A purchasing body for towns, schools and housing estates will tender for a battery robotic lawn mower that works unattended inside a buried boundary wire. Its grounds staff are short of hours, and many of the lawns are steep, uneven and open to the public. Depot mechanics must be able to change wearing parts with hand tools, and bids are compared on purchase price and repair time.

The mower must use the charging stations already installed. One kind gives 29.4 V at up to 4 A through two sprung pins that press down from above, 150 mm apart and each within 4 mm of its place. The other is an upright induction plate centred 140 mm above the ground.

The maker is a garden-machinery firm with an assembly hall and toolroom. Its regional suppliers cover castings, forgings, presswork, machining, plastics, rubber, springs, electronics and finishing.

| Need | Target or limit |
|---|---|
| Volume | 3,000 a year |
| Works cost | 750 euros at most |
| Cutting width | at least 220 mm |
| Cutting height | at least 25 to 55 mm, set from the keypad |
| Slope | 40 % |
| Twist of the ground between front and rear wheels | 8° each way |
| Speed | at least 0.45 m/s |
| Run time | 3.7 h a charge at a mean 70 W |
| Length, width | 720, 520 mm at most |
| Mass | 17 kg at most, carried by one person |
| Protection | IP45 |
| Safety | IEC 60335-2-107; blade at rest 2 s after a stop |
| Loads to survive | 150 N up on the handle; 60 N on the stop button; 260 N on the front bumper; 15 N m on a blocked drive wheel |

---

**What the slope asks of the wheels**

I plan for 15 kg. On a 40 % slope the weight pulls back with 15 × 9.81 × sin 21.8° = 55 N. Rolling resistance in grass, taken as a tenth of the load on the ground, adds 14 N. With wheels of 126 mm radius, two driven wheels need 69 × 0.126 / 2 = 4.3 N m each.

A 40 W brushless motor at 6,000 rpm gives 0.064 N m. Through a 150:1 planetary gear at 70 % efficiency that is 6.7 N m, which I rate at 6.5, at 40 rpm or 0.53 m/s. Two driven wheels are therefore enough. Driving all four would add two gearmotors and their drivers, which the cost limit won't bear, and fixed front wheels would scuff the turf in turns. The front runs on two free casters with 29 mm of trail, and the mower steers by the difference between its rear wheels.

**Keeping four wheels down on twisted ground**

The casters stand 304 mm apart. On a rigid body, 8° of twist would lift one of them by 304 × sin 8° = 42 mm, and the cut would tilt with the body. Sprung casters would keep contact, but the cutting height would then change with load. I split the machine instead: a rear body with battery, boards and drives, and a front cutting deck, joined by a passive roll pivot with 10° each way. It needs no motor.

The pivot is a stainless tube, 28 mm outside and 20 mm inside, in two polymer bushes. A large steady moment comes when someone holds the mower level by the tail. The front body, estimated at 6 kg with its centre 160 mm ahead, gives 6 × 9.81 × 0.16 = 9.4 N m. The bushes are 18 mm long with their flanges and their centres are 21 mm apart, so each carries about 450 N. A seal groove in the tube leaves about 15 mm of the front one bearing, which sees 450 / (28 × 15) = 1.1 MPa. A 260 N blow on the bumper's end, 160 mm off the centreline, can briefly put up to 260 × 0.16 = 42 N m sideways into the pivot, and that is to be tested. The softer member is the ABS wall behind the housing, so gussets run from it into the floor ribs.

**Grip without scratching paths**

Each drive wheel has two 34 mm rubber tyres with a toothed stainless disc between them. The teeth reach a radius of 124 mm and the tread 126 mm, so they bite where the tyre sinks in and stay off hard paving. One wide tyre would be simpler but would leave no place for the disc. A glass-filled nylon wheel disc is moulded round a brass hexagon. At 15 N m the shaft puts about 40 MPa on the brass, and the larger outside of the hexagon puts 15 MPa on the nylon.

**One blade between the axles**

A single 250 mm blade meets the width target. A second one in line would add about 266 mm with its shield and break the length limit. The blade sits 188 mm ahead of the drive axle. The mower stands 3° nose down, so the rear of the blade's circle runs 250 × sin 3° = 13 mm higher than the front and doesn't cut twice.

The blade is one rigid star of hardened stainless 420, held by four screws from below. Small pivoting knives take less energy but mean more pieces to change at the depot. A 60 W motor drives it directly at 2,600 rpm, without a belt to service. The motor stands in a die-cast aluminium cup, which passes its heat into a spun aluminium shield swept by the blade's draught. The shield ends 4 mm below the blade at every height.

**Setting the height from the keypad**

Raising the whole deck would move casters and guards too. Only the cup, motor, blade and shield move, on two 14 mm rods with 45 mm of stroke, which gives 20 to 65 mm of cut. A small gearmotor turns an 8 mm screw of 2 mm lead. At 0.15 N m and 27 % efficiency it lifts with 2π × 0.15 × 0.27 / 0.002 = 127 N, against about 17 N of weight. The screw locks itself, so no brake is needed. A rubber bellows closes the deck round the cup.

**Meeting trees, hands and feet**

At 0.53 m/s the mower carries ½ × 15 × 0.53² = 2.1 J. Two springs behind the bumper start at 24 N together and reach about 184 N after 20 mm, which absorbs 2.1 J; a rubber buffer ends the stroke. Rubber links steady the bumper's ends, and magnets in its guide rods report a hit.

The stop button works a snap switch that feeds both the drive relay and the blade's brake relay. At rest the brake relay shorts the blade motor through a resistor, so braking needs no supply. The caster stems drop 6 mm when the nose is lifted, and a foil under the handle's floor senses fingers. Both stop the blade.

**Energy and the two stations**

A 29.4 V station suits seven lithium-ion cells in series. Three in parallel give 25.9 V × 10.35 Ah = 268 Wh, or 3.8 h at 70 W. The pack lies low behind the axle. Two stainless strips on the hood take the pins, and a bought receiver coil sits behind 2.2 mm of plastic at the tail.

**Keeping water from the electronics**

The rear body closes on a foam gasket, with O-rings at the gearmotors and the pivot. The front sensor board has its own welded box. The rest of the front body drains instead of sealing. The blade and height motors stand in its spray, where unsealed ones would miss IP45, so both are bought sealed to IP65, cable exits included. The blade motor's cup would hold water round the motor, so two 4 mm holes in its floor, front and rear, drain it through the shield. Four cables, for blade, height drive, home sensor and front board, pass through the pivot tube and a slit rubber plug. The blade's cable has a loop for the height stroke.

**Processes at 3,000 a year**

That volume pays for injection moulds, which put bosses, ribs and seats into each cover. The large visible covers are ASA for sunlight, the tub below them is ABS, and the chassis is glass-filled polypropylene. Walls are mostly 3 mm with draft. Flat metal pieces are laser-cut, because press tools would have too few parts to pay for them. Rods, stems and axles are turned.

**Building and repairing it**

The tub takes the pivot, gearmotors, coil, switch and battery. The chassis, with bumper and sensors on it, slides onto the tube and is clamped. Height unit, blade motor and shield follow, then cables and boards, then shell and rear cover. Casters, drive wheels and blade go on last, so they come off first. A drive wheel is held by one M6 screw under a rubber cap. The battery is reached through six cover screws and two bar screws.

**Check against the brief**

- Volume: the moulds and laser cutting are chosen for 3,000 a year; the assembly hours are still to be worked out.
- Works cost: not costed; parts and labour must be summed against 750 euros before release. Two driven wheels, the passive pivot and laser-cut plates serve it; the sealed blade and height motors add to it.
- Cutting width: met, 250 mm of at least 220.
- Cutting height: met, 20 to 65 mm for 25 to 55. At the lowest setting the shield runs about 16 mm above the ground and may scrape on bumps; if it does, the keypad must stop at 25 mm.
- Slope: torque met, 4.3 of 6.5 N m; grip and downhill braking on wet grass to be tested. The load left on the casters uphill is to be worked out: too little drops the stems and stops the blade.
- Twist: met, 10° each way for 8°.
- Speed: met, 0.53 m/s at rated torque, 0.45 asked.
- Run time: 3.8 h by calculation from the nominal 268 Wh, but 3.7 h already takes 259 Wh, so cold, ageing or cut-off can cause a miss. Usable energy and the 70 W mean are to be tested; if short, the pack must grow.
- Size: met, about 640 mm long and 460 mm wide over the mudguards, within 720 and 520.
- Mass: 15 kg is within the limit, but carrying by one person is not met yet, because the handle's slot is too low for gloves.
- IP45: to be tested on the whole mower. The front body is open to spray, so the blade and height motors are the weak places; their IP65 covers both figures of IP45, and the blade motor's cup drains. The home sensor beside them has no stated protection and must be bought sealed too. The test must also show whether clippings block the cup's drains.
- Safety standard: to be tested. The blade's stop is estimated at 1.7 s.
- Handle, stop button, bumper and blocked wheel: to be tested at their full loads, the bumper also at its ends, where a blow loads the pivot most.
- Stations: the strips, 68.8 to 79.8 mm from the middle, cover the pins' sideways error, 71 to 79 mm, but pins sliding along them meet screw heads 1.5 mm high, which must be made flush. Charging through the tail is to be tested.
- Repair: hand tools change blade, drive wheels and battery; repair times and the pressed bushes are to be tried at a depot.
- Boundary wire: two coils on the front board sense it; unattended running is to be tested.

Two larger weak spots remain. The handle's slot is only 12 mm high, which is tight for gloves, and a poor hold can drop 15 kg on someone's feet. The need for one person to carry the mower is therefore missed for now. Before release the grip must be raised until gloved fingers fit under it, while still clearing the contact station's pins and keeping the fingers within the foil's reach. For that I have to measure the room that an installed station leaves above the tail, and try how far the foil feels a gloved finger. The model doesn't have the raised grip. The tub's front wall may flex enough under the pivot's moment to shift the gasket's seat by about a millimetre. The foam is squeezed only 0.9 mm, so the seam could open: the wall must be stiffened with deeper gussets, and then I will test it for leaks under load.

design.py (build123d, millimetres) builds the pieces and their assembly, and ends with product, the parts list, where each made piece names the folder of its shop programs. Its other words: bodies: what moves as one, the first standing still; joins: how the copies of a body hold; joints: a tree, each at 0 in the pose drawn; holds_by: the pair that keeps a setting, or hand, or load; lifted: off the floor for this move; stops: copies that meet at the end of a range; couples: gears, screws, belts and cables; followers: pushed along until they touch; rolls: how it runs on the floor; springs: their two ends; cables: drawn only; order: each copy with the way it comes from, and how far; show: about six seconds of the product at work; along: threaded on before the wire is fixed; bends: pressed aside as the other moves; yearly: how many are made in a year; spec: the ratings, loads, sizes and flows of such a product; drives: what moves each axis; tools: tool points with their payload; unit: two parts of one bought reducer or screw. Part 1 of 4:

FILE: design.py
"""Robot lawn mower: a rear drive body and a front cutting deck on a roll pivot."""
from functools import cache
from math import atan2, cos, degrees, hypot, radians, sin, sqrt, tan

from build123d import *


# The body is drawn level: x across, nose toward -y, origin on the ground under the rear axle.
WALL = 3
DRAFT = 1
PIN_DRAFT = 0.6
SHUT_OFF = 3.2  # the lean of edges at which the halves of a mould meet
CORNER_R = WALL / 2  # inside corners between moulded walls
ROOT_R = 0.8  # at the roots of ribs and bosses
LEAD_IN = (1.2, 20)  # length and angle at the mouth of an O-ring's seat, ISO 3601-2
THREAD_DEPTH = 12
PITCH = {4: 0.7, 5: 0.8, 6: 1}
LEAN = 3  # it stands nose down, so that only the leading edge of the blade cuts
SIDES = (1, -1)

# Drive wheels
TYRE_R = 126
AXLE_Z = TYRE_R
TYRE_W = 34
TYRE_WEB = 6  # as clamped
TYRE_SQUEEZE = 0.4  # on each side of the web
TYRE_BORE_R = 76
TYRE_X = (169, 208)
TREAD_POCKETS = 24
TREAD_DEPTH = 4
RIM_SCREWS = 8
RIM_SCREW_R = 87.5
RIM_PHASE = 15
SPIKE_T = 2
SPIKES = 12
SPIKE_R = (106, 124)
SPIKE_BORE_R = 73
SPACER_H = (TYRE_X[1] - TYRE_X[0] - TYRE_WEB - SPIKE_T) / 2
DISC_X = TYRE_X[0] - TYRE_WEB / 2
RING_X = TYRE_X[1] + TYRE_WEB / 2
RING_H = 6
HUB_SEAT = 14  # from the disc's flange to the shaft's end
HUB_FACE = 28
DISC_RIM_Z = -10
HUB_INSERT = (18, -8.5, 14.5)  # across flats, and its ends: on the shaft's shoulder, and just past the shaft's end
HUB_SOCKET = 10.05  # broached
HUB_GROOVE = (15, 1, 4.15)  # keys the insert along the axle: diameter, start, width
GEAR_X = 139  # seat of the gearmotor's flange
GEAR_D = 42
GEAR_FLANGE = 4
RING_CORD, RING_GLAND = 2, 1.65  # the O-rings round gearmotors and pivot housing, free and squeezed
RING_DEPTH = LEAD_IN[0] + 0.55 * RING_CORD  # of their middles, under the flanges
GEAR_HOLES = [(u, v) for u in (-24, 24) for v in (-24, 24)]
GEAR_LENGTH = 62
WHEEL_MOTOR_LENGTH = 52
GEAR_RATIO = 150
SHAFT_HEX = 10
LARGE_WASHER = (18, 6.4, 1.6)  # DIN 9021

# Rear body
RIM_Z = 164
GASKET_T = 2.5  # closed-cell foam, squeezed to the seam
SEAM_Z = RIM_Z + 1.6
FLOOR_Z = 92
SUMP_Z = 68
TAIL_Y = 169
SUMP_TAIL_Y = 159
REAR_HALF = 141
COVER_DRAFT = 1.5
HOOD_R = 144
HOOD_ANGLES = (-21, 53)  # from upright, rearward positive
HOOD_FLAT = 1  # between the arc and the blend into the tail
HOOD_BLEND = 24
TAIL_SLOPE = 9
REAR_HALF_PLAN = [(96, -61, 30), (127, -80, 4), (REAR_HALF, -80, 4), (REAR_HALF, 131, 10), (0, 230.5, 232)]
TUB_HALF_PLAN = [(92, -48, 20), (131, -68, 8), (131, 122, 10), (73, 151, 3), (72, 161, 5), (47, TAIL_Y, 12)]
SUMP_HALF_PLAN = [(75, 49, 8), (75, 121, 8), (46, 121, 6), (46, SUMP_TAIL_Y, 8)]
TAIL_RIBS, TAIL_RIB_Z = range(78, 129, 10), 108
KEEL_FINS = [20, 42]
FLOOR_RIBS = [23, 58, 103]
KEEL_RIB = (-46, 51)  # under each inner floor rib, from the pivot's wall into the battery well's
KEEL_RAMP = 12  # at its front
GUSSET_R = 20  # blends each gusset behind the pivot into its floor rib
COVER_SCREWS = [(s * x, y, z) for s in SIDES for x, y, z in ((115, -42, 225), (115, 70, 213), (86, 126, 178))]
LID_HALF = 68
LID_HALF_PLAN = [(LID_HALF, -31, 0), (LID_HALF, 123, 16), (30, 133, 6), (22, 145, 5)]
LID_LIFT = (1, 4)  # its underside and top, over the hood
HINGE_R, HINGE_ANGLE = 146.6, -15
KNUCKLE_X = (38, 60)
HINGE_PIN = 4
LATCH_Y = 140
STOP_Y = -9
STOP_R = 20
STOP_BAY = 31
STOP_FLOOR_Z = 261
STOP_TRAVEL = 3
STOP_GUIDE_Z = 236.8
STOP_WASHER = (12, 4.3, 1)
STOP_SWITCH = (13.3, 5.3, 6.5)  # sealed subminiature snap-action switch
STOP_PLUNGER = (3, 8.7, 2.1)  # off the switch's middle, free height, travel; it trips after 0.8
SPRING_SEAT = (15, 9, 1)  # keeps the stem's O-ring in its recess
STOP_SPRING = dict(wire=1, outer=14, active_coils=3, free_length=18, fitted_length=10)
STOP_SPRING_Z = STOP_FLOOR_Z + SPRING_SEAT[2]
RAIN_PROBES = [(s * 4.5, -38) for s in SIDES]
STRIP_T = 0.8
STRIP_EDGE = 0.2  # broken on the polishing brush
STRIP_GAP, STRIP_W = 0.8, 11
STRIP_FRONT = -20  # angle on the hood
STRIP_END = (33, 139.5)  # where it tapers out at the tail
STRIP_SCREW_X = 74.3
STRIP_SCREW_ANGLES = (-17.5, 8.5, 38)
STRIP_TAIL_SCREW = (52, 134)
WELL = (52, 32, 92)  # half width, front and rear of the key well under the lid
WELL_FLOOR = (60, 232)  # y and z at the front keys
WELL_SLOPE = LEAN + 2  # it falls to the rear as the mower stands, and runs out onto the hood
KEYS = [(x, y) for y in (60, 76) for x in (-22, 0, 22)]
LAMPS = [(x, 44) for x in (-24, -8, 8, 24)]
HANDLE_HALF, HANDLE_Y, HANDLE_Z = 69, 151, 175
HANDLE_BAND = 19  # its raised grip, along the tail's arc
HANDLE_SEAM_X = 51
CATCH_LUG_X = 4
HANDLE_SCREWS = [(s * 61, 159.5) for s in SIDES]
HANDLE_SENSOR = (100, 11, 0.2)  # foil under the handle's floor, which feels the fingers through it
HANDLE_SENSOR_Y = 158.5
TAIL_BLOCK = (88, 60, 11)
TAIL_BLOCK_Z = 130
TAIL_SCREWS = [(s * 36, 0) for s in SIDES]
TAIL_LEAD = (0, -20)  # the hole for the coil's lead
SEAL_D, SEAL_T = 9, 2  # the sealing washers
VENT_AT = (-80, 10)
TAIL_GASKET = (2, 1.3)  # closed-cell foam, free and squeezed
SWITCH_Z = 82
GUARD_SPAN = (-26, 80)  # mudguard, angles from upright
GUARD_W = 89
GUARD_STRAPS = (0, 54)
GUARD_SCREW_R = 112
GUARD_FOOT_R = (98, 139)  # where the ribs of its feet bear on the cover
GUARD_GUSSET_R = 130  # clear of the tyre

# Battery and boards
BATTERY = (139, 62, 76)  # 7 x 3 cells 18650
BATTERY_Y = 85
BATTERY_BAR_Z = SUMP_Z + WALL + BATTERY[2] + 3.5
BATTERY_POSTS = [(s * 88, BATTERY_Y) for s in SIDES]
BOARD_T = 1.6
MOTOR_BOARD = (-104, 104, -40, 50)
MOTOR_BOARD_NOTCH = (20, 16)  # half width and front of the cable way
MOTOR_BOARD_Z = 158
MOTOR_BOARD_HOLES = [(s * 92, y) for s in SIDES for y in (-33, 32)]
BOARD_RESTS = [(-46, -31), (34, 46)]  # ribs under its middle, which take the push on its plugs
MAIN_BOARD = (-58, 58, -40, 12)
SPACER_LENGTH = 25
MAIN_BOARD_Z = MOTOR_BOARD_Z + BOARD_T + SPACER_LENGTH
MAIN_BOARD_HOLES = [(s * 53, y) for s in SIDES for y in (-35, 7)]
PANEL_BOARD = (-46, 46, -24, 90)
PANEL_BOARD_Z = 220.7
PANEL_BOARD_HOLES = [(s * x, y) for s in SIDES for x, y in ((20, STOP_Y), (40, WELL_FLOOR[0]))]
FRONT_BOARD = (-136, 136, -361, -339)
FRONT_BOARD_Z = 166
FRONT_BOARD_HOLES = [(s * x, -350) for s in SIDES for x in (58, 118)]
SENSOR_BOX = (-139, 139, -364, -336, 3)
SENSOR_BOX_Z = (161.5, 184)
SENSOR_BOX_WALL = 1.8
SENSOR_BOX_EARS = [(s * x, y) for s in SIDES for x, y in ((50, -369), (80, -331))]
GROMMET_HOLE = 8
MOTOR_PLUGS = {"battery": (-72, 40.5), "switch": (-93, 13), "stop": (-98, -21), "coil": (-80, -33), "strips": (-68, -33), "left wheel": (42, 43), "right wheel": (-42, 43),
               "blade": (72, 43), "height": (72, -33), "ribbon": (0, -32)}
PLUG_PEGS = [(MOTOR_PLUGS[name][0] + s * u, MOTOR_PLUGS[name][1] + v) for name, u, v in (("battery", 8, 2.3), ("switch", 6.2, -2.3)) for s in SIDES]  # Mega-Fit headers
MAIN_PLUGS = {"ribbon": (0, -32), "front": (-22, 6), "home": (16, 6), "panel": (34, -22)}
PANEL_PLUGS = {"main": (34, 24), "stop": (-38, -14), "rain": (34, -17), "handle": (0, 85)}
FRONT_PLUG = (-8, -350)

# Roll pivot
ROLL = 10
PIVOT_D, PIVOT_BORE = 28, 20
PIVOT_SEAT_Y = -57  # the housing's flange on the tub
PIVOT_FLANGE = 4
PIVOT_ENDS = (-64, -29)
PIVOT_BUSH = (28.1, 32, 38, 16, 2)  # bore, seat, flange, length, flange thickness
PIVOT_BARREL = 38
PIVOT_HOLES = [(u, v) for u in (-19, 19) for v in (-19, 19)]
TUBE_ENDS = (-100, -19)
TUBE_CABLES = {"blade": (-4, -4, 5), "height": (4.5, -3.5, 4), "home": (4, 4, 3), "front": (-3.5, 3.5, 4)}  # across, up, diameter
SEAL_LIP, SEAL_SLIT = 2, 0.6
TUBE_FLAT = 12.5  # from the axis
CLAMP_Y = (-96, -76)
CLAMP_T = 6
CLAMP_BOSS_Z = AXLE_Z + TUBE_FLAT - 0.3  # under the plate, so that it bears on the tube
CLAMP_SCREWS = [(s * 21, y) for s in SIDES for y in (-91, -81)]
STOP_PLATE_T = 4
STOP_PLATE_Y = PIVOT_ENDS[1] + PIVOT_BUSH[4] + 0.2
STOP_WING = 6  # its lower edge, from the axis
BUFFER_X = 35
BUFFER_Z = AXLE_Z - STOP_WING / cos(radians(ROLL)) - (BUFFER_X + 4.2) * tan(radians(ROLL)) - 3

# Front chassis and deck
BLADE_Y = -188
DECK_REAR_Y = -70
LEDGE_Z = 132
TRAY_Z = (LEDGE_Z - WALL, 165)
TEETH_Z = 50
ARCH_Z = 82
DOME_Z = 174
DOME = [(0, DOME_Z, 0), (84, DOME_Z, 60), (139, 168, 7), (142, LEDGE_Z, 9), (260, LEDGE_Z, 0), (260, 20, 0), (0, 20, 0)]
DECK_WAIST = [(143, -137, 8), (132, -100, 90)]  # the skirt between the inner tyres, clear of them at full roll
DECK_HALF_PLAN = [(60, -346, 20), (176, -300, 8), (184, -274, 5), (205, -267, 9), (215, -198, 300), (203, -135, 7), *DECK_WAIST, (106, DECK_REAR_Y, 10)]
TRAY_HALF_PLAN = [(0, -392, 400), (203, -359, 31), (203, -288, 30), (90, -280, 6)]
SIDE_ARCHES = [-167, -200, -233]
SIDE_TEETH = [(a + b) / 2 for a, b in zip(SIDE_ARCHES, SIDE_ARCHES[1:])]
FRONT_ARCHES = [0, 33.5, 67]
BAND_SLOTS = range(-52, 53, 4)  # angles from abeam
DIMPLE_RINGS = range(90, 133, 7)
DECK_HOLE_R = 47
TROUGH = (32, -118, 107)  # half width, front, floor
DRAIN_D = 4
MIDDLE_DRAINS = [(8, -377), (8, -354), (32, -376), (58, -372)]  # at the low end of each of the tray's pockets, and on through the comb's flange
WING_DRAINS = [(159, -357), (180, -328)]  # in the pockets outside the caster towers
DOME_RIBS = [-90, -65, -39, 0, 39, 57]  # under the height unit's screws: angles from abeam
DOME_RIB_Z = 150
COMB_SCREWS = [(24, -374), (40, -372), (33.5, -343), (95, -363)]
COMB_RIBS = [16.75, 50.25]  # behind the teeth, with gussets
COMB_END_RIB = (82, -369)  # and how far back it reaches, clear of the caster
COMB_FLANGE = [(0, -400), (110, -400), (110, -357), (80, -357, 4), (62, -336, 4), (0, -336)]
COMB_GUSSET = [(-395, TEETH_Z + 3), (-372, TEETH_Z + 3), (-365, 100, 30), (-338, TRAY_Z[0] - WALL), (-395, TRAY_Z[0] - WALL)]
SHELL_SCREWS = [(s * x, y, 192) for s in SIDES for x, y in ((180, -311), (108, -318), (68, -226), (68, -104))]

# Shell and turret
SHELL_HALF_PLAN = [(55, -401, 20), (76, -379, 20), (201.3, -357.6, 30), (201.3, -289.6, 28), (81, -283, 58), (81, -72, 12)]
SHELL_Z = 218
SHELL_TOP = [(-40, 100, 0), (-40, SHELL_Z, 0), (-270, SHELL_Z, 700), (-420, 203, 0), (-420, 100, 0)]
NOSE_Z = 192
NOSE_HALF = (82, 66)  # the opening under the nose, below and above
SPINE = (-61.5, 61.5, -362, -73, 20)
SPINE_NOSE_R = 38
SPINE_Z = 241
SPINE_TOP = [(-40, 100, 0), (-40, SPINE_Z, 0), (-240, SPINE_Z, 250), (-380, 219, 0), (-380, 100, 0)]
BADGE_Y = -308
BADGE_HALF_PLAN = [(0, -34, 150), (43, -30, 11), (30, 24, 9), (0, 37, 30)]
NAME_PLATE_Y = -379
NAME_PLATE = (42, 18)
SHELL_DIMPLES = [(194.5, -323), (73, -82)]
COLLAR_HALF_PLAN = [(54, -234, 50), (54, -77, 20)]
COLLAR_RIBS = 7
CAP_Z = 270
CAP = (-62.5, 62.5, -251, -68, 21)
CAP_SHOULDER = [(-40, 200, 0), (-40, 294, 0), (-150, 306, 800), (-280, 289, 0), (-280, 200, 0)]
CAP_CROWN = [(-60, 200, 0), (-60, 315, 0), (-150, 323, 700), (-250, 312, 0), (-250, 200, 0)]
CAP_STEP_Z = (288, 324)
CAP_STEP = ((-56, 56, -244, -71, 14), (-41, 41, -212, -100, 17))  # the raised centre at those heights
CAP_SEAM = (1, 0.8, 0.7)  # round the crown's panel: inset, width, depth
CAP_DIMPLES = [(41, -215, 312.5), (41, -97, 311.8)]  # in the corners of the raised centre
CAP_SCREWS = [(s * 34, y, 284) for s in SIDES for y in (-186, -94)]

# Blade and height drive
CUT_RANGE = (20, 65)
BLADE_R = 125
BLADE_T = 2
BLADE_CRANK = 12
BLADE_BEND = (45, 25, 4)  # start, angle and inner radius of the crank
BLADE_ARM = 20  # half width
BLADE_TIP = (84, 3)  # where the edges start; half width at the tip
BLADE_BEVEL = 25
BLADE_Z = 88  # underside of the blade's centre
# The cutting height as drawn: that of the blade's leading edge, as the mower stands.
CUT = round(AXLE_Z + (BLADE_Z - BLADE_CRANK - AXLE_Z) * cos(radians(LEAN)) + (BLADE_Y - BLADE_R) * sin(radians(LEAN)), 1)
BLADE_SCREW_R = 19
HUB_SET_Z = 11
CUP_Z = BLADE_Z + 24
CUP_R = 34
CUP_WALL = 2.5
CUP_FLOOR = 3.5
MOTOR_Z = CUP_Z + CUP_FLOOR
MOTOR_HOLES = [(u, v) for u in (-13.4, 13.4) for v in (-13.4, 13.4)]  # 38 mm bolt circle
CUP_DRAINS = [(0, s * 29) for s in SIDES]  # beside the motor, so that the cup empties uphill and downhill
SHIELD_T = 2
SHIELD_R = BLADE_R + 6  # inside
SHIELD_SKIRT = 4  # below the cutting plane
SHIELD_BORE = 30
SHIELD_DROP = CUP_Z - BLADE_Z + BLADE_CRANK + SHIELD_SKIRT
SHIELD = [(0, -SHIELD_T, 0), (47, -SHIELD_T, 6), (66, -17, 8), (SHIELD_R, -28, 4), (SHIELD_R, -SHIELD_DROP, 0)]  # its inside, from the cup's floor
BASE_Z, BASE_T, PLATE_T = 180, 6, 3
GUIDE_D = 14
GUIDE_SPIGOT, GUIDE_THREAD = 10, 6
GUIDE_BUSH = (GUIDE_D + 0.1, 16, 22, 11, 1)
SLEEVE_H = 34
SLEEVE_Z = BASE_Z + BASE_T + GUIDE_BUSH[4] + CUT - CUT_RANGE[0]
EAR_Z, EAR_T = SLEEVE_Z + 1, 4
ROD_LENGTH = SLEEVE_H + 2 * GUIDE_BUSH[4] + CUT_RANGE[1] - CUT_RANGE[0]
BRIDGE_Z = BASE_Z + BASE_T + ROD_LENGTH
LEAD_Y = 56  # from the blade's axis
RODS = [(s * 26, LEAD_Y) for s in SIDES]
# The first rod's spigots sit in reamed holes; the second floats in wide ones, and is tightened where the carriage has set it.
ROD_HOLES = (GUIDE_SPIGOT, 11)
LEAD = 2
NUT_HOLES = [(0, LEAD_Y + s * 8) for s in SIDES]
DRIVE_HOLES = [(s * 8.5, LEAD_Y) for s in SIDES]
BASE_SCREWS = [(s * 47, v) for s in SIDES for v in (-38, 38, 72)]
HOME_AT = (11, 43)

# Bumper
BUMPER = (-160, 160, 127, 179, 9)
BUMPER_Y, BUMPER_R, BUMPER_DEPTH = -457, 520, 24
BUMPER_TRAVEL = 20  # the springs take the mower's 2.1 J at full speed within it, at 185 N
ROD_D, ROD_THREAD, ROD_CHAMFER = 8, 4, 0.4
BUMPER_Z = 152
BUMPER_ROD_X = 26
BUMPER_ROD_Y = (-445, -349)
BUMPER_GUIDE_Y = -358  # the rear guide's back
ROD_CLIP = (7, 14, 0.9)  # DIN 6799: groove, outside, thickness
ROD_MAGNET = 6  # across and long
BUMPER_BOSS_Y = BUMPER_ROD_Y[0] - 4  # the rods' sockets end here
ROD_SWAY = 1.3  # each way
BUMPER_SEATS = (-431, -388)  # of the springs
BUMPER_SPRING = dict(wire=1.8, outer=16, active_coils=8, free_length=46, fitted_length=BUMPER_SEATS[1] - BUMPER_SEATS[0])
BUMPER_SCREWS = [(s * x, y) for s in SIDES for x, y in ((62, -433.5), (120, -423))]
SPIGOT = (-37.5, 37.5, 137.5, 166.5, 6)  # carries the bellows
BELLOWS_Y = (-431, -387.5)
BELLOWS_CUFF, BELLOWS_FOLD = 4.5, 3.6  # its folds stack up to 14 at the stroke's end
LINK_Z = (136, 164)
LINK_X = (169, 177)  # its tongue slides in the chassis
LINK_FOOT = [(150, -409.7), (150, -413), (142, -415.5), (143, -419), (156.4, -415), (156.4, -406.4)]  # hooks into the bumper
LINK_BACK = [(161, -405), (171.5, -388.5), (LINK_X[1], -375)]
LINK_SHOULDER = [(LINK_X[0], -365), (164.5, -365.7), (166.5, -377)]  # bears on the chassis, so that the link is the spring of the bumper's end
LINK_PLAN = [*LINK_FOOT, *LINK_BACK, (LINK_X[1], -350), (LINK_X[0], -350), *LINK_SHOULDER, (163.5, -386.5), (154, -401), (145, -407), (145, -411.2)]
BUMPER_STOP_Y = -400  # the buffer's seat
BUMPER_BUFFER = 6

# Casters
CASTER_X, CASTER_Y = 152, -333
TRAIL = 29
CASTER_R, CASTER_W = 46, 42
CASTER_Z = AXLE_Z - (AXLE_Z - CASTER_R + (CASTER_Y + TRAIL) * sin(radians(LEAN))) / cos(radians(LEAN))
CASTER_SCREW_R = 29
CASTER_BEARING_Z = 11
CASTER_SEAT = (21.92, 7)  # bored for a 608 bearing
FORK_Z = 115
FORK_HALF, FORK_T, FORK_BEND_R = 39, 3, 4
FORK_TOP = 14.5  # half width of the bridge
FORK_BAR = (-59, 35, 5)  # front and rear of the scraper bar, from the axle; half height
FORK_TAB = 23  # the scrapers end so far from the middle
FORK_EYE_R = 15
FORK_LEG = [(-TRAIL + FORK_TOP, 33, 14), (14, FORK_BAR[2], 0), (-22, FORK_BAR[2], 0), (-TRAIL - FORK_TOP, 30, 14)]
STEM_D = 12
STEM_THREADS = (6, 4)  # for the fork and for the magnet
STEM_DROP = 6
STEM_BUSH = (12.1, 16, 21, 10, 2)
TOWER_Z = TRAY_Z
STEM_COLLAR_Z = TOWER_Z[0] - STEM_BUSH[4]
STEM_TOP_Z = TOWER_Z[1] + STEM_BUSH[4] + STEM_DROP
RING_MAGNET = (16, 5)

STANCE = Pos(0, 0, AXLE_Z) * Rot(LEAN, 0, 0) * Pos(0, 0, -AXLE_Z)
BLADE_AXIS = Pos(0, BLADE_Y)
CUT_OUT, KEEP = Mode.SUBTRACT, Mode.INTERSECT


# ---------------------------------------------------------------- sketches and stock shapes

def outline(corners, inset=0):
    """A face through corners (u, v, radius), moved inward by inset."""
    corners = [(*c, 0)[:3] for c in corners]
    if sum(a[0] * b[1] - a[1] * b[0] for a, b in zip(corners, corners[1:] + corners[:1])) < 0:
        corners.reverse()
    points, turns = [Vector(c[0], c[1]) for c in corners], []
    for k, point in enumerate(points):
        come, go = (point - points[k - 1]).normalized(), (points[(k + 1) % len(points)] - point).normalized()
        half = atan2(come.cross(go).Z, come.dot(go)) / 2
        corner = point + Vector(-come.Y, come.X) * inset - come * inset * tan(half)
        radius = corners[k][2] and max(corners[k][2] - inset * (1 if half > 0 else -1), 0.6)
        reach = radius * tan(abs(half))
        turns.append((corner - come * reach, radius and corner + (go - come).normalized() * radius * (1 / cos(half) - 1), corner + go * reach))
    edges = []
    for k, (start, middle, end) in enumerate(turns):
        if (start - turns[k - 1][2]).length > 1e-5:
            edges.append(Edge.make_line(turns[k - 1][2], start))
        if isinstance(middle, Vector):
            edges.append(Edge.make_three_point_arc(start, middle, end))
    return Face(Wire(edges))


def both(half):
    """The corners of one side and their mirror images."""
    return [*half, *((-c[0], *c[1:]) for c in reversed(half) if c[0])]


def rect(u0, u1, v0, v1, radius=0):
    return [(u0, v0, radius), (u1, v0, radius), (u1, v1, radius), (u0, v1, radius)]


def plan(corners, z=0, inset=0):
    return Pos(0, 0, z) * outline(corners, inset)


def section(corners):
    """Half a section (r, z) to revolve about z."""
    return Plane.XZ * outline(corners)


def prism(corners, start, end, draft=DRAFT, inset=0, along="z"):
    """The outline carried from start to end along an axis, narrowing by the draft. It is (x, y) along z, (x, z) along y and (y, z) along x."""
    plane, way = {"z": (Plane.XY, 1), "y": (Plane.XZ, -1), "x": (Plane.YZ, 1)}[along]
    face = outline(corners, inset)
    solid = Solid.extrude_taper(face, (0, 0, abs(end - start)), draft) if draft else Solid.extrude(face, (0, 0, abs(end - start)))
    if way * (end - start) < 0:
        solid = solid.mirror(Plane.XY)
    return plane.offset(way * start).location * solid


def peg(root, tip, d, draft=0):
    """A round bar, d across at its tip and widening by the draft toward its root."""
    run = Vector(tip) - Vector(root)
    plane = Plane(root, z_dir=run)
    return Solid.make_cone(d / 2 + run.length * tan(radians(draft)), d / 2, run.length, plane) if draft else Solid.make_cylinder(d / 2, run.length, plane)


def post(x, y, root, tip, d, draft=0):
    return peg((x, y, root), (x, y, tip), d, draft)


def cored(mouth, end, d):
    """A moulded hole, d across at its mouth and narrowing by its pin's draft."""
    return peg(mouth, end, d - 2 * (Vector(end) - Vector(mouth)).length * tan(radians(PIN_DRAFT)), PIN_DRAFT)


def pilot(x, y, mouth, end, d):
    return cored((x, y, mouth), (x, y, end), d)


def ring_seat(mouth, way, d, cord):
    """The recess, d across, that squeezes an O-ring from outside; it goes that way from its mouth, through a lead-in with round edges."""
    length, angle = LEAD_IN
    wide, deep = d / 2 + length * tan(radians(angle)), length + 1.1 * cord
    half = [(0, -1), (wide + 0.4, -1), (wide + 0.4, 0), (wide, 0, 0.2), (d / 2, length, 1), (d / 2, deep), (0, deep)]
    return facing(mouth, way) * Solid.revolve(section(half), 360, Axis.Z)


def blind_thread(d, face, way):
    """A tapped hole on the axis, from z = face that way; it is drilled three pitches deeper."""
    core, drilled = (d - PITCH[d]) / 2, THREAD_DEPTH + 3 * PITCH[d]
    half = [(0, 0), (d / 2, 0), (d / 2, THREAD_DEPTH), (core, THREAD_DEPTH), (core, drilled), (0, drilled + 0.6 * core)]
    return Solid.revolve(section([(r, face + way * z) for r, z in half]), 360, Axis.Z)


def pair(*solids):
    """The solids and their mirror images on the other side."""
    return [*solids, *(solid.mirror(Plane.YZ) for solid in solids)]


def ring_of(radius, count, phase=0):
    return [(radius * cos(radians(phase + 360 * k / count)), radius * sin(radians(phase + 360 * k / count))) for k in range(count)]


def hexagon(across):
    return ring_of(across / sqrt(3), 6)


def arch(centre, width, lean=1.8):
    """The gap between two teeth of a guard."""
    foot = width / 2 + (ARCH_Z - TEETH_Z + 6) * tan(radians(lean))
    return [(centre - foot, TEETH_Z - 6), (centre + foot, TEETH_Z - 6), (centre + width / 2, ARCH_Z, width / 2 - 0.5), (centre - width / 2, ARCH_Z, width / 2 - 0.5)]


def rim_of(face):
    return face.outer_wire().edges()


def crest(part, least=0.3):
    """The edges round the faces that look up."""
    edges = [e for f in part.faces() if f.normal_at().Z > least for e in f.edges()]
    return [e for e in edges if sum(e.is_same(other) for other in edges) == 1]


def inside_corners(part, where=lambda point: True):
    """The sharp inside edges of a part whose middles lie where it is asked."""
    sides, corners = {}, []
    for face in part.faces():
        for edge in face.edges():
            sides.setdefault(edge, []).append((face, edge))
    for (face, edge), (other, _) in (faces for faces in sides.values() if len(faces) == 2):
        point = edge @ 0.5
        if where(point) and face.normal_at(point).cross(other.normal_at(point)).dot(edge % 0.5) < -sin(radians(30)):
            corners.append(edge)
    return corners


def facing(point, way):
    """The place of a fastener whose head looks that way."""
    return Plane(point, z_dir=way).location


def on_hood(angle, radius=HOOD_R):
    """(y, z) on the hood's arc about the axle."""
    return radius * sin(radians(angle)), AXLE_Z + radius * cos(radians(angle))


def along(point, slope, length):
    return point[0] + length * cos(radians(slope)), point[1] - length * sin(radians(slope))


def on_slope(top, y):
    """The plane of a top line's last straight, at y."""
    (y0, z0, _), (y1, z1, _) = top[2:4]
    return Plane((0, y, z0 + (z1 - z0) * (y - y0) / (y1 - y0)), (1, 0, 0), (0, z1 - z0, y0 - y1))


HOOD_HALF_TURN = (HOOD_ANGLES[1] - HOOD_ANGLES[0]) / 2
HOOD_FOOT = along(on_hood(HOOD_ANGLES[1]), HOOD_ANGLES[1], HOOD_FLAT + HOOD_BLEND * tan(radians((HOOD_ANGLES[1] - TAIL_SLOPE) / 2)))
BROW = along(on_hood(HOOD_ANGLES[0]), HOOD_ANGLES[0], -4)
HOOD = [(-85.5, 140), (*BROW, 6), (*on_hood(HOOD_ANGLES[0] + HOOD_HALF_TURN, HOOD_R / cos(radians(HOOD_HALF_TURN))), HOOD_R),
        (*HOOD_FOOT, HOOD_BLEND), along(HOOD_FOOT, TAIL_SLOPE, 80), (200, 140)]
HINGE = on_hood(HINGE_ANGLE, HINGE_R)
TAIL_WALL = Plane((0, TAIL_Y, RIM_Z), (1, 0, 0), (0, cos(radians(DRAFT)), -sin(radians(DRAFT)))).location * Pos(0, RIM_Z - TAIL_BLOCK_Z)
SUMP_WALL = Plane((0, SUMP_TAIL_Y, FLOOR_Z), (1, 0, 0), (0, cos(radians(DRAFT)), -sin(radians(DRAFT)))).location * Pos(0, FLOOR_Z - SWITCH_Z)


def tail_deck(y):
    return HOOD_FOOT[1] - (y - HOOD_FOOT[0]) * tan(radians(TAIL_SLOPE))


def well_floor(y):
    return WELL_FLOOR[1] - (y - WELL_FLOOR[0]) * tan(radians(WELL_SLOPE))


def side_wall(side):
    """On the cover's side wall, at the axle: z points outward."""
    lean = radians(COVER_DRAFT)
    return Plane((side * (REAR_HALF + (SEAM_Z - AXLE_Z) * tan(lean)), 0, AXLE_Z), (0, side, 0), (side * cos(lean), 0, sin(lean))).location


def guard_screws(side):
    return [side_wall(side) * Pos(side * GUARD_SCREW_R * sin(radians(a)), GUARD_SCREW_R * cos(radians(a))) for a in GUARD_STRAPS]


def strip_screws(side):
    """On the hood, z pointing out of it."""
    x, y = STRIP_TAIL_SCREW
    return [*(Pos(side * STRIP_SCREW_X, *on_hood(a)) * Rot(-a, 0, 0) for a in STRIP_SCREW_ANGLES), Pos(side * x, y, tail_deck(y)) * Rot(-TAIL_SLOPE, 0, 0)]


@cache
def hood(lift=0):
    """All that lies under the hood's top line, raised by lift."""
    return prism(HOOD, -150, 150, 0, -lift, "x")


@cache
def hood_band(low, high):
    with BuildPart() as band:
        add(hood(high))
        add(prism(HOOD, -160, 160, 0, -low, "x"), mode=CUT_OUT)
        add(prism(rect(-150, 150, -52, 185), 185, 300, 0), mode=KEEP)
    return band.part


# ---------------------------------------------------------------- rear body

@cache
def tub_room():
    """Its inside above the floor, with upright corners wide enough for the floor's round to follow."""
    return prism(both([(x, y, max(radius, 6.5)) for x, y, radius in TUB_HALF_PLAN]), RIM_Z, FLOOR_Z + WALL, inset=WALL)


@cache
def make_rear_tub():
    sump = both(SUMP_HALF_PLAN)
    rim = both(REAR_HALF_PLAN)
    pillars = [*((x, y, MOTOR_BOARD_Z, 2.3) for x, y in MOTOR_BOARD_HOLES), *((x, y, BATTERY_BAR_Z, 3.4) for x, y in BATTERY_POSTS)]
    rests = [*((span, MOTOR_BOARD_Z) for span in BOARD_RESTS), ((-45, 45), FLOOR_Z + 11)]
    with BuildPart() as ribs:
        add(pair(*(prism(rect(x - 1.6, x + 1.6, 112, 175), RIM_Z - 1, TAIL_RIB_Z, 0.5) for x in TAIL_RIBS), prism(rect(61.5, 64.5, 150, 175), RIM_Z - 1, 140, 0.5)))
        add(prism(rim, RIM_Z, 100, inset=1.5), mode=KEEP)
    with BuildPart() as keel:
        add(prism(rect(FLOOR_RIBS[0] - 1.4, FLOOR_RIBS[0] + 1.4, *KEEL_RIB), FLOOR_Z + 1, SUMP_Z + 2, 0.5))
        chamfer(keel.faces().sort_by(Axis.Z)[0].edges().sort_by(Axis.Y)[0], KEEL_RAMP)
    with BuildPart() as lip:
        add(prism(rim, RIM_Z - 1, RIM_Z + 4, inset=4.6))
        add(prism(rim, RIM_Z + 5, RIM_Z - 2, inset=6.6), mode=CUT_OUT)
    with BuildPart() as tub:
        add(prism(both(TUB_HALF_PLAN), RIM_Z, FLOOR_Z))
        fillet(rim_of(tub.faces().sort_by(Axis.Z)[0]), 2.5)
        add(prism(sump, FLOOR_Z, SUMP_Z))
        fillet(rim_of(tub.faces().sort_by(Axis.Z)[0]), 4)
        add(prism(rim, RIM_Z, RIM_Z - WALL))
        fillet(inside_corners(tub.part), CORNER_R)
        add([ribs.part, *pair(keel.part, *(prism(rect(x - 1.4, x + 1.4, 150, TAIL_Y - 4.5), FLOOR_Z + 1, SUMP_Z - 2) for x in KEEL_FINS))])
        fillet(inside_corners(tub.part, lambda p: abs(p.Z - TAIL_RIB_Z) > 0.01), ROOT_R)
        # seats of the gearmotors and the pivot, with blind screw holes
        add(pair(peg((129, 0, AXLE_Z), (GEAR_X, 0, AXLE_Z), 51, 2), *(peg((128.5, u, AXLE_Z + v), (GEAR_X, u, AXLE_Z + v), 9, 2) for u, v in GEAR_HOLES)))
        add([peg((0, -46, AXLE_Z), (0, PIVOT_SEAT_Y, AXLE_Z), 47, 2), *(peg((u, -46, AXLE_Z + v), (u, PIVOT_SEAT_Y, AXLE_Z + v), 8, 2) for u, v in PIVOT_HOLES)])
        add([tub_room(), prism(sump, FLOOR_Z + WALL, SUMP_Z + WALL, inset=WALL)], mode=CUT_OUT)
        fillet(inside_corners(tub.part, lambda p: min(abs(p.Z - z - WALL) for z in (FLOOR_Z, SUMP_Z)) < 0.01), CORNER_R)
        add(lip.part)
        # screw wells, pillars for board and battery bar, buffer posts with their webs, gussets behind the pivot, floor ribs, vent
        add([post(x, y, FLOOR_Z + 1, z, 14.6, 0.5) for x, y, z in COVER_SCREWS])
        add([solid for x, y, z, _ in pillars for solid in (post(x, y, FLOOR_Z + 1, z - 12, 11, 0.5), post(x, y, z - 13, z, 7.5, 1))])
        add(pair(post(BUFFER_X, STOP_PLATE_Y + STOP_PLATE_T / 2, FLOOR_Z + 1, BUFFER_Z, 11, 1),
                 prism(rect(BUFFER_X - 1.3, BUFFER_X + 1.3, -46, STOP_PLATE_Y), FLOOR_Z + 1, BUFFER_Z - 2, 0.5),
                 *(prism(rect(FLOOR_RIBS[0] - 1.5, FLOOR_RIBS[0] + 1.5, *span), FLOOR_Z + 1, top, 0.5) for span, top in rests),
                 *(prism(rect(x - 1.1, x + 1.1, -45, 48), FLOOR_Z + 1, FLOOR_Z + 11) for x in FLOOR_RIBS[1:])))
        fillet(inside_corners(tub.part, lambda p: hypot(abs(p.X) - FLOOR_RIBS[0], p.Y - BOARD_RESTS[0][1], p.Z - FLOOR_Z - 11) < 0.5), GUSSET_R)
        fillet(inside_corners(tub.part, lambda p: FLOOR_Z < p.Z < RIM_Z - WALL and tub_room().is_inside(p, 0.01)), ROOT_R)
        add(post(*VENT_AT, FLOOR_Z + WALL + 1, FLOOR_Z - 1, 5, 1), mode=CUT_OUT)
        add([solid for x, y, z in COVER_SCREWS for solid in (post(x, y, FLOOR_Z - 1, z - WALL, 10.2, 0.5), post(x, y, z - 4, z, 4.6))], mode=CUT_OUT)
        add([solid for x, y, z, d in pillars for solid in (post(x, y, FLOOR_Z - 1, z - 15, 6.5, 0.5), pilot(x, y, z, z - 12, d))], mode=CUT_OUT)
        add(pair(post(BUFFER_X, STOP_PLATE_Y + STOP_PLATE_T / 2, FLOOR_Z - 1, BUFFER_Z - WALL, 6, 1),
                 peg((GEAR_X, 0, AXLE_Z), (122, 0, AXLE_Z), GEAR_D + 0.3, 0.5), ring_seat((GEAR_X, 0, AXLE_Z), (-1, 0, 0), GEAR_D + 2 * RING_GLAND, RING_CORD),
                 *(cored((GEAR_X, u, AXLE_Z + v), (129.5, u, AXLE_Z + v), 3.4) for u, v in GEAR_HOLES)), mode=CUT_OUT)
        add([peg((0, PIVOT_SEAT_Y, AXLE_Z), (0, -40, AXLE_Z), PIVOT_BARREL + 0.2, 0.5), ring_seat((0, PIVOT_SEAT_Y, AXLE_Z), (0, 1, 0), PIVOT_BARREL + 2 * RING_GLAND, RING_CORD),
             *(cored((u, PIVOT_SEAT_Y, AXLE_Z + v), (u, -46.8, AXLE_Z + v), 3.4) for u, v in PIVOT_HOLES)], mode=CUT_OUT)
        add([*(TAIL_WALL * post(u, v, -4, 1, 3.9) for u, v in TAIL_SCREWS), TAIL_WALL * post(*TAIL_LEAD, -4, 1, 7), SUMP_WALL * post(0, 0, -4, 1, 16.2)], mode=CUT_OUT)
    return tub.part


@cache
def make_tub_gasket():
    with BuildPart() as gasket:
        extrude(plan(both(REAR_HALF_PLAN), 0, 0.2), GASKET_T)
        extrude(plan(both(REAR_HALF_PLAN), 0, 4.4), GASKET_T, mode=CUT_OUT)
    return gasket.part


@cache
def cover_body(inset=0):
    corners = both([REAR_HALF_PLAN[0], (135, -85), (REAR_HALF, -85), *REAR_HALF_PLAN[3:]])
    with BuildPart() as body:
        add(prism(corners, SEAM_Z, 280, COVER_DRAFT, inset))
        add(hood(-inset), mode=KEEP)
        fillet([e for e in crest(body.part, 0.2) if e.center().Z > SEAM_Z + 1 and (abs(e.center().X) > 132 - inset or e.center().Y > 120)], 2 if inset else 4)
    return body.part


def stop_bay(grow=0):
    half = STOP_BAY + grow
    return [(-half, -90), (half, -90), (half, STOP_Y + half, half - 0.5), (-half, STOP_Y + half, half - 0.5)]


def cover_pockets(grow):
    """The stop button's bay, the key well, open at its low end, and the handle's notch; grown by a wall they shape the inside."""
    top = 290
    return [prism(stop_bay(grow + 0.5), top, STOP_FLOOR_Z - grow),
            prism(rect(-WELL[0] - 1, WELL[0] + 1, WELL[1] - 1, WELL[2] + 25, 7), top, 215, inset=-grow)
            & prism([(0, top), *((y, well_floor(y) - grow) for y in (0, 130)), (130, top)], -70, 70, 0, along="x"),
            prism(rect(-HANDLE_HALF - 1.3, HANDLE_HALF + 1.3, HANDLE_Y - 1.3, 200, 4), 205, HANDLE_Z - grow, inset=-grow)]


def knuckle_notches(grow):
    """Grown by a wall, they join the wall of the stop button's bay."""
    return pair(prism(rect(KNUCKLE_X[0] - 1 - grow / 2, KNUCKLE_X[1] + 1, HINGE[0] - 8, -30), 275, HINGE[1] - 4.2 - grow, inset=-grow))


@cache
def make_rear_cover(drilled=True):
    with BuildPart() as ledge:  # carries the lid's hinge
        add(pair(prism(rect(STOP_BAY + 0.8, LID_HALF, -52, -32), 250, 280)))
        add(hood_band(-1, 5.8), mode=KEEP)
    with BuildPart() as room:
        add(cover_body(WALL))
        add(cover_pockets(WALL), mode=CUT_OUT)
    with BuildPart() as bosses:
        add([post(x, y, 275, z, 8.5, 0.5) for x, y, z in COVER_SCREWS])
        add([post(x, y, STOP_FLOOR_Z, PANEL_BOARD_Z + BOARD_T, 6.2, 0.5) for x, y in PANEL_BOARD_HOLES])
        add([post(0, STOP_Y, STOP_FLOOR_Z, STOP_GUIDE_Z, 14, 0.5), post(0, LATCH_Y, 205, tail_deck(LATCH_Y) - 9.5, 14, 1)])
        add(hood(-1), mode=KEEP)
        add(cover_pockets(1), mode=CUT_OUT)
    with BuildPart() as cover:
        add(cover_body())
        add([room.part, *cover_pockets(0)], mode=CUT_OUT)
        fillet(inside_corners(cover.part, lambda p: p.Y < LATCH_Y), CORNER_R)
        add(bosses.part)
        fillet(inside_corners(cover.part), ROOT_R)
        add([ledge.part, *(notch & hood(-1) for notch in knuckle_notches(WALL))])
        add(knuckle_notches(0), mode=CUT_OUT)
        add(pair(prism(rect(KNUCKLE_X[1] + 3, LID_HALF - 2, -49.5, -43), 250, 264.5), prism(rect(STOP_BAY + 3, KNUCKLE_X[0] + 2, -49.8, -47.6), 250, 264.5)), mode=CUT_OUT)  # cores the hinge's lugs
        add([pilot(x, y, z, z + (23 if y > 120 else 36), 3.5) for x, y, z in COVER_SCREWS], mode=CUT_OUT)
        add([pilot(x, y, PANEL_BOARD_Z + BOARD_T, well_floor(y) - 1.2, 2.3) for x, y in PANEL_BOARD_HOLES], mode=CUT_OUT)
        add([post(x, y, well_floor(y) - 5, well_floor(y) + 2, d) for spots, d in ((KEYS, 13), (LAMPS, 4)) for x, y in spots], mode=CUT_OUT)
        add([post(0, STOP_Y, STOP_FLOOR_Z + 1, STOP_GUIDE_Z, 8.3, 0.5), post(0, STOP_Y, STOP_FLOOR_Z + 1, STOP_FLOOR_Z - 2, 10.9)], mode=CUT_OUT)  # with the seat of its O-ring
        add([*(post(x, y, STOP_FLOOR_Z - 4, STOP_FLOOR_Z + 1, 3.2) for x, y in RAIN_PROBES)], mode=CUT_OUT)
        add([post(0, LATCH_Y, 210, tail_deck(LATCH_Y) - 3.5, 10, 1), post(0, LATCH_Y, 210, tail_deck(LATCH_Y) - 6.5, 6.1)], mode=CUT_OUT)
        add([post(x, y, HANDLE_Z - 4, HANDLE_Z + 1, 3.9) for x, y in HANDLE_SCREWS], mode=CUT_OUT)
        if drilled:
            add([place * post(0, 0, -4, 1, 3.9) for side in SIDES for place in guard_screws(side)], mode=CUT_OUT)
            add([place * post(0, 0, -4, 1, 2.9) for side in SIDES for place in strip_screws(side)], mode=CUT_OUT)
            add(pair(peg((STOP_BAY, *HINGE), (LID_HALF + 1, *HINGE), HINGE_PIN)), mode=CUT_OUT)
    return cover.part


@cache
def make_lid(drilled=True):
    with BuildPart() as lid:
        add(prism(both(LID_HALF_PLAN), 190, 280, 0.5, -0.3))
        add(hood_band(*LID_LIFT), mode=KEEP)
        add(prism(stop_bay(1), 280, 250), mode=CUT_OUT)
        knuckle = [(HINGE[0] - 3.6, HINGE[1] - 3.6, 3.5), (HINGE[0] + 3.6, HINGE[1] - 3.6, 3.5), (HINGE[0] + 4.2, HINGE[1]), (LID_HALF_PLAN[0][1], HINGE[1]), (-29, HINGE[1] + 1), (-29, HINGE[1] + 3.2), (HINGE[0] - 3.6, HINGE[1] + 3.6, 3.5)]
        add(pair(prism(knuckle, *KNUCKLE_X, 0, along="x")))
        add(pair(*(prism(rect(x, x + 6.5, HINGE[0] - 2, HINGE[0] + 2), HINGE[1] - 4, HINGE[1] + 1.2) for x in (KNUCKLE_X[0] + 3, KNUCKLE_X[1] - 9.5))), mode=CUT_OUT)
        add([prism(rect(x - 0.9, x + 0.9, 134, 143), tail_deck(143) + 2.5, tail_deck(134) + 4.8, 3) for x in range(-14, 15, 4)])  # grip
        add(post(0, LATCH_Y, tail_deck(LATCH_Y) + 2.5, tail_deck(LATCH_Y) - 3.5, 9, 1))  # holds the catch magnet
        add(post(0, LATCH_Y, tail_deck(LATCH_Y) - 4, tail_deck(LATCH_Y) - 0.5, 6.1), mode=CUT_OUT)
        if drilled:
            add(peg((-LID_HALF, *HINGE), (LID_HALF, *HINGE), HINGE_PIN + 0.2), mode=CUT_OUT)
    return lid.part


def strip_plan(inset):
    """The lid's outline, grown to an edge of the contact strip."""
    (x, _, _), corner, (x1, y1, _) = LID_HALF_PLAN[:3]
    return outline([(x, -70), corner, (2 * x1 - x, 2 * y1 - corner[1]), (2 * x1 - x, -70)], -inset)


@cache
def make_contact_strip_left():
    with BuildPart() as strip:
        extrude(Pos(0, 0, 190) * strip_plan(STRIP_GAP + STRIP_W), 100)
        extrude(Pos(0, 0, 190) * strip_plan(STRIP_GAP), 100, mode=CUT_OUT)
        add(hood_band(0, STRIP_T), mode=KEEP)
        add(prism(rect(STRIP_END[0], 90, on_hood(STRIP_FRONT)[0], STRIP_END[1]), 180, 300, 0), mode=KEEP)
        chamfer(crest(strip.part, 0.5), STRIP_EDGE)
        add([place * post(0, 0, -1, 2, 2.9) for place in strip_screws(1)], mode=CUT_OUT)
    return strip.part


@cache
def make_contact_strip_right():
    with BuildPart() as strip:
        add(make_contact_strip_left())
        mirror(about=Plane.YZ, mode=Mode.REPLACE)
    return strip.part


@cache
def make_stop_button():
    under = SPRING_SEAT[2] + STOP_SPRING["fitted_length"]
    stem = STOP_GUIDE_Z - STOP_FLOOR_Z
    with BuildPart() as button:
        revolve(section([(0, under + 3), (STOP_R - 0.3, under + 2.2, 3), (STOP_R, STOP_TRAVEL), (STOP_R - 2, STOP_TRAVEL), (STOP_R - 2.6, under, CORNER_R), (4.35, under, ROOT_R),
                         (4, stem), (1.72, stem), (1.38, under - 1), (0, under - 1)]), Axis.Z)
    return button.part


@cache
def make_key_foil():
    with BuildPart() as foil:
        extrude(plan(rect(-WELL[0], WELL[0], WELL[1] - WELL_FLOOR[0], WELL[2] - WELL_FLOOR[0], 6), 0, CORNER_R + 0.2), 0.2)
    return foil.part

def finger_room():
    return prism([(-56, HANDLE_Z - 1), (56, HANDLE_Z - 1), (55, 187, 3), (-55, 187, 3)], 164, 190, 0, along="y")


@cache
def make_handle():
    def block(inset):
        with BuildPart() as solid:
            add(prism(both(REAR_HALF_PLAN), HANDLE_Z, 210, COVER_DRAFT, inset - 0.5))
            add(prism(rect(-HANDLE_HALF, HANDLE_HALF, HANDLE_Y, 200, 4), HANDLE_Z, 210, inset=inset), mode=KEEP)
            add(hood(0.8 - inset), mode=KEEP)
            fillet(crest(solid.part), 1 if inset else 1.5)
        return solid.part

    tail, arc = outline(both(REAR_HALF_PLAN)).bounding_box().max.Y, REAR_HALF_PLAN[-1][2]
    with BuildPart() as relief:  # flush with the deck ahead of the grip, and two seams across the grip
        add(post(0, tail - arc, 190, 210, 2 * (arc - HANDLE_BAND)))
        add(pair(prism(rect(HANDLE_SEAM_X - 0.4, HANDLE_SEAM_X + 0.4, HANDLE_Y, 200), 210, 190, 0)))
        add(hood(0.1), mode=CUT_OUT)
    with BuildPart() as handle:
        add(block(0))
        add(block(2.4), mode=CUT_OUT)
        add([post(x, y, 197.5, HANDLE_Z, 7, 0.5) for x, y in HANDLE_SCREWS])
        add(finger_room(), mode=CUT_OUT)
        add(relief.part, mode=CUT_OUT)
        add(pair(prism(rect(CATCH_LUG_X - 1.2, CATCH_LUG_X + 1.2, HANDLE_Y + 1.5, HANDLE_Y + 8), tail_deck(HANDLE_Y) - 1.5, tail_deck(HANDLE_Y) + 1.5, 3)))
        add([pilot(x, y, HANDLE_Z, 195.5, 2.8) for x, y in HANDLE_SCREWS], mode=CUT_OUT)
    return handle.part


TAIL_FACE = rect(-TAIL_BLOCK[0] / 2, TAIL_BLOCK[0] / 2, -TAIL_BLOCK[1] / 2, TAIL_BLOCK[1] / 2, 4)


@cache
def make_tail_gasket():
    with BuildPart() as gasket:
        extrude(plan(TAIL_FACE), TAIL_GASKET[0])
        add([post(*TAIL_LEAD, 0, TAIL_GASKET[0], 3), *(post(u, v, 0, TAIL_GASKET[0], 7.2) for u, v in TAIL_SCREWS)], mode=CUT_OUT)
    return gasket.part


@cache
def make_tail_block():
    face, depth, wall = TAIL_FACE, TAIL_BLOCK[2] - TAIL_GASKET[1], 2.2
    with BuildPart() as block:
        add(prism(face, 0, depth, 2))
        fillet(crest(block.part), 2)
        add(prism(face, 0, depth - wall, 2, wall), mode=CUT_OUT)
        fillet(inside_corners(block.part), wall / 2)
        add([post(u, v, depth - 1, -TAIL_GASKET[1], 7, 1) for u, v in TAIL_SCREWS])  # they land on the tub and limit the squeeze
        add([pilot(u, v, -TAIL_GASKET[1], depth - 1.8, 2.8) for u, v in TAIL_SCREWS], mode=CUT_OUT)
    return block.part


GUARD_OUTER = [(9, 141), (40, 139.3, 150), (GUARD_W + 2, 130.5)]  # (outward from the cover, radius); it leans 3 degrees where the mould's halves meet


def guard_shell(lift, start=None):
    """All that lies within the mudguard's outer face, raised by lift."""
    (z0, r0), (z1, r1, bend), (z2, r2) = GUARD_OUTER
    first = z0 if start is None else start
    with BuildPart() as drum:
        revolve(section([(0, first), (r0 + lift + (z0 - first) * (r0 - r1) / (z1 - z0), first), (r1 + lift, z1, bend), (r2 + lift, z2), (0, z2)]), Axis.Z)
    return drum.part


@cache
def make_mudguard_left():
    """About the axle, z outward from the cover's wall, y up and x rearward."""
    def radial(angle, corners):
        return Rot(0, 0, -angle) * prism(corners, 90, 160, 0, along="y")

    def gusset(x, half=1.3):
        """It stands along the slide's way, and its free edge is square."""
        edge = [(sqrt(r ** 2 - (abs(x) - half) ** 2), z) for r, z in ((GUARD_GUSSET_R, 14), (GUARD_GUSSET_R, 7), (142, 7), (142, 46), (137.5, 46))]
        return prism(rect(x - half, x + half, 5, 50), edge[2][0] + 1, edge[0][0] - 1, 0.5, along="y") & prism(edge, x - 2, x + 2, 0, along="x")

    nose = 36
    inner = GUARD_OUTER[0][0]
    ends = (GUARD_SPAN[0] + 15, GUARD_SPAN[1] - 15)
    with BuildPart() as blank:  # its outline, with round ends
        add(prism([(0, 0), *((300 * sin(radians(a)), 300 * cos(radians(a))) for a in (ends[0], sum(ends) / 2, ends[1]))], inner, GUARD_W, 0))
        add([radial(a, [(0, inner), (way * nose, inner, nose - 1), (way * nose, GUARD_W, nose - 1), (0, GUARD_W)]) for a, way in zip(ends, (-1, 1))])
    with BuildPart() as straps:
        add([radial(a, [(-11.5, 4), (11.5, 4), (10.5, 68, 10), (-10.5, 68, 10)]) for a in GUARD_STRAPS])
        add(guard_shell(2, 5), mode=KEEP)
    with BuildPart() as gussets:  # from the feet to the underside
        add([gusset((GUARD_GUSSET_R + 4) * sin(radians(a)) + side * 7 * cos(radians(a))) for a in GUARD_STRAPS for side in SIDES])
        add(guard_shell(-1.5, 5), mode=KEEP)
    with BuildPart() as guard:
        add(guard_shell(0))
        add(blank.part, mode=KEEP)
        add(straps.part)
        add(guard_shell(-2.5, 8), mode=CUT_OUT)
        add([Rot(0, 0, -a) * prism(rect(-15, 15, 80, GUARD_FOOT_R[0] - 1), 0, 10, 0) for a in GUARD_STRAPS], mode=CUT_OUT)
        fillet(inside_corners(guard.part, lambda p: abs(p.Z - 8) < 0.01), ROOT_R)
        add(gussets.part)
        # each foot is a channel, whose ribs and boss bear on the cover
        add([Rot(0, 0, -a) * prism(rect(x - 1.3, x + 1.3, *GUARD_FOOT_R), 6, 0) for a in GUARD_STRAPS for x in (-9.8, 0, 9.8)])
        bosses = [(GUARD_SCREW_R * sin(radians(a)), GUARD_SCREW_R * cos(radians(a))) for a in GUARD_STRAPS]
        add([post(x, y, 6, 0, 9, 2) for x, y in bosses])
        fillet(inside_corners(guard.part, lambda p: p.Z < 6 and min(abs(p.X * cos(radians(a)) - p.Y * sin(radians(a))) for a in GUARD_STRAPS) < 9), ROOT_R)
        add([pilot(x, y, 0, 8.5, 2.8) for x, y in bosses], mode=CUT_OUT)
    return guard.part


@cache
def make_mudguard_right():
    with BuildPart() as guard:
        add(make_mudguard_left())
        mirror(about=Plane.YZ, mode=Mode.REPLACE)
    return guard.part


@cache
def make_battery_bar():
    with BuildPart() as bar:
        extrude(plan(rect(-BATTERY_POSTS[0][0] - 8, BATTERY_POSTS[0][0] + 8, -12, 12, 6)), PLATE_T)
        add([post(x, 0, 0, PLATE_T, 4.8) for x, _ in BATTERY_POSTS], mode=CUT_OUT)
    return bar.part


@cache
def make_battery_pad():
    with BuildPart() as pad:
        extrude(plan(rect(-60, 60, -11, 11, 3)), 5)
    return pad.part


def bare_board(corners, holes):
    with BuildPart() as board:
        extrude(plan(corners), BOARD_T)
        with Locations(*((x, y, BOARD_T) for x, y in holes)):
            Hole(1.6)
    return board.part


def motor_board_outline():
    (x0, x1, y0, y1), (half, front) = MOTOR_BOARD, MOTOR_BOARD_NOTCH
    return both([(x1, y0, 3), (x1, y1, 3), (half, y1, 3), (half, front, 3)])


@cache
def make_motor_board():
    with BuildPart() as board:
        add(bare_board(motor_board_outline(), MOTOR_BOARD_HOLES + MAIN_BOARD_HOLES))
        add([post(x, y, 0, BOARD_T, 3) for x, y in PLUG_PEGS], mode=CUT_OUT)
    return board.part


@cache
def make_main_board():
    return bare_board(rect(*MAIN_BOARD, 3), MAIN_BOARD_HOLES)


@cache
def make_panel_board():
    return bare_board(rect(*PANEL_BOARD, 3), PANEL_BOARD_HOLES)


@cache
def make_front_board():
    return bare_board(rect(*FRONT_BOARD, 3), FRONT_BOARD_HOLES)


@cache
def make_sensor_box():
    """Seals the front board against water and grass juice, with its lid welded on."""
    floor, top = SENSOR_BOX_Z
    with BuildPart() as box:
        add(prism(rect(*SENSOR_BOX), top, floor, 0.5))
        add([prism(rect(x - 5, x + 5, min(y, FRONT_PLUG[1]) - 4.5, max(y, FRONT_PLUG[1]) + 4.5, 4), floor + 2.5, floor) for x, y in SENSOR_BOX_EARS])
        add(prism(rect(*SENSOR_BOX), top, floor + SENSOR_BOX_WALL, 0.5, SENSOR_BOX_WALL), mode=CUT_OUT)
        add([post(x, y, floor + 1, z, 6, 1) for x, y in FRONT_BOARD_HOLES for z in (FRONT_BOARD_Z, FRONT_BOARD_Z - 10.5)])
        fillet(inside_corners(box.part, lambda p: p.Z < floor + 2 and SENSOR_BOX[2] + 1 < p.Y < SENSOR_BOX[3] - 1), ROOT_R)
        add([*(pilot(x, y, FRONT_BOARD_Z, FRONT_BOARD_Z - 9, 2.3) for x, y in FRONT_BOARD_HOLES), *(post(x, y, floor, floor + 2.5, 3.3) for x, y in SENSOR_BOX_EARS)], mode=CUT_OUT)
    return box.part


@cache
def make_sensor_lid():
    with BuildPart() as lid:
        add(prism(rect(*SENSOR_BOX), 0, -2.5, 2, SENSOR_BOX_WALL + 0.15))
        add(prism(rect(*SENSOR_BOX), -2.5, 0, 2, SENSOR_BOX_WALL + 1.4), mode=CUT_OUT)
        add(prism(rect(*SENSOR_BOX), 0, SENSOR_BOX_WALL))
        add(post(*FRONT_PLUG, 0, SENSOR_BOX_WALL, GROMMET_HOLE), mode=CUT_OUT)
    return lid.part


# ---------------------------------------------------------------- drive wheels (z along the axle, outward)

RIM_HOLES = ring_of(RIM_SCREW_R, RIM_SCREWS)


def spokes(inner, outer, root, tip, count, phase, thick=2.4):
    return [Rot(0, 0, phase + 360 * k / count) * prism(rect(inner, outer, -thick / 2, thick / 2), root, tip, 0.5) for k in range(count)]


@cache
def make_hub_insert():
    """Takes the gear shaft's hexagon, and is clamped between the shaft's shoulder and the wheel washer."""
    (across, start, end), (groove, groove_z, width) = HUB_INSERT, HUB_GROOVE
    with BuildPart() as insert:
        extrude(plan(hexagon(across), start), end - start)
        revolve(section(rect(groove / 2, across, groove_z, groove_z + width)), Axis.Z, mode=CUT_OUT)
        extrude(plan(hexagon(HUB_SOCKET), start), end - start, mode=CUT_OUT)
    return insert.part


@cache
def make_wheel_disc():
    bore, (_, start, end), groove = TYRE_BORE_R - 0.4, HUB_INSERT, HUB_GROOVE[0]
    dish = [(bore, 0), (bore - 0.3, 12, 3), (20.5, HUB_FACE), (17.2, HUB_FACE)]
    with BuildPart() as ribs:
        add(spokes(11.5, bore - 2, 30, -2, RIM_SCREWS, 0))
        revolve(section([(11, -3), (bore - 1, -3), (bore - 2, 10.5), (18.8, HUB_FACE - 2), (18.8, end - 2), (11, end - 2)]), Axis.Z, mode=KEEP)
    with BuildPart() as disc:
        revolve(section([(99, DISC_RIM_Z), (98.6, 0), *dish, (17.2, HUB_FACE - 3), (17.1, end), (groove / 2, end), (groove / 2, start), (12.6, start), (13, end - 3.5), (20, end - 3.5),
                         (20.3, HUB_FACE - 3.3), (bore - 3.3, 9.6), (bore - 3, -3.5), (96, -3.5), (96.3, DISC_RIM_Z)]), Axis.Z)
        fillet(inside_corners(disc.part), CORNER_R)
        add(ribs.part)
        add([post(x, y, -1, -14, 8.5, 1) for x, y in RIM_HOLES])
        fillet(inside_corners(disc.part), ROOT_R)
        add([pilot(x, y, 0, -14, 3.4) for x, y in RIM_HOLES], mode=CUT_OUT)
        add(make_hub_insert(), mode=CUT_OUT)  # moulded round it
    return disc.part
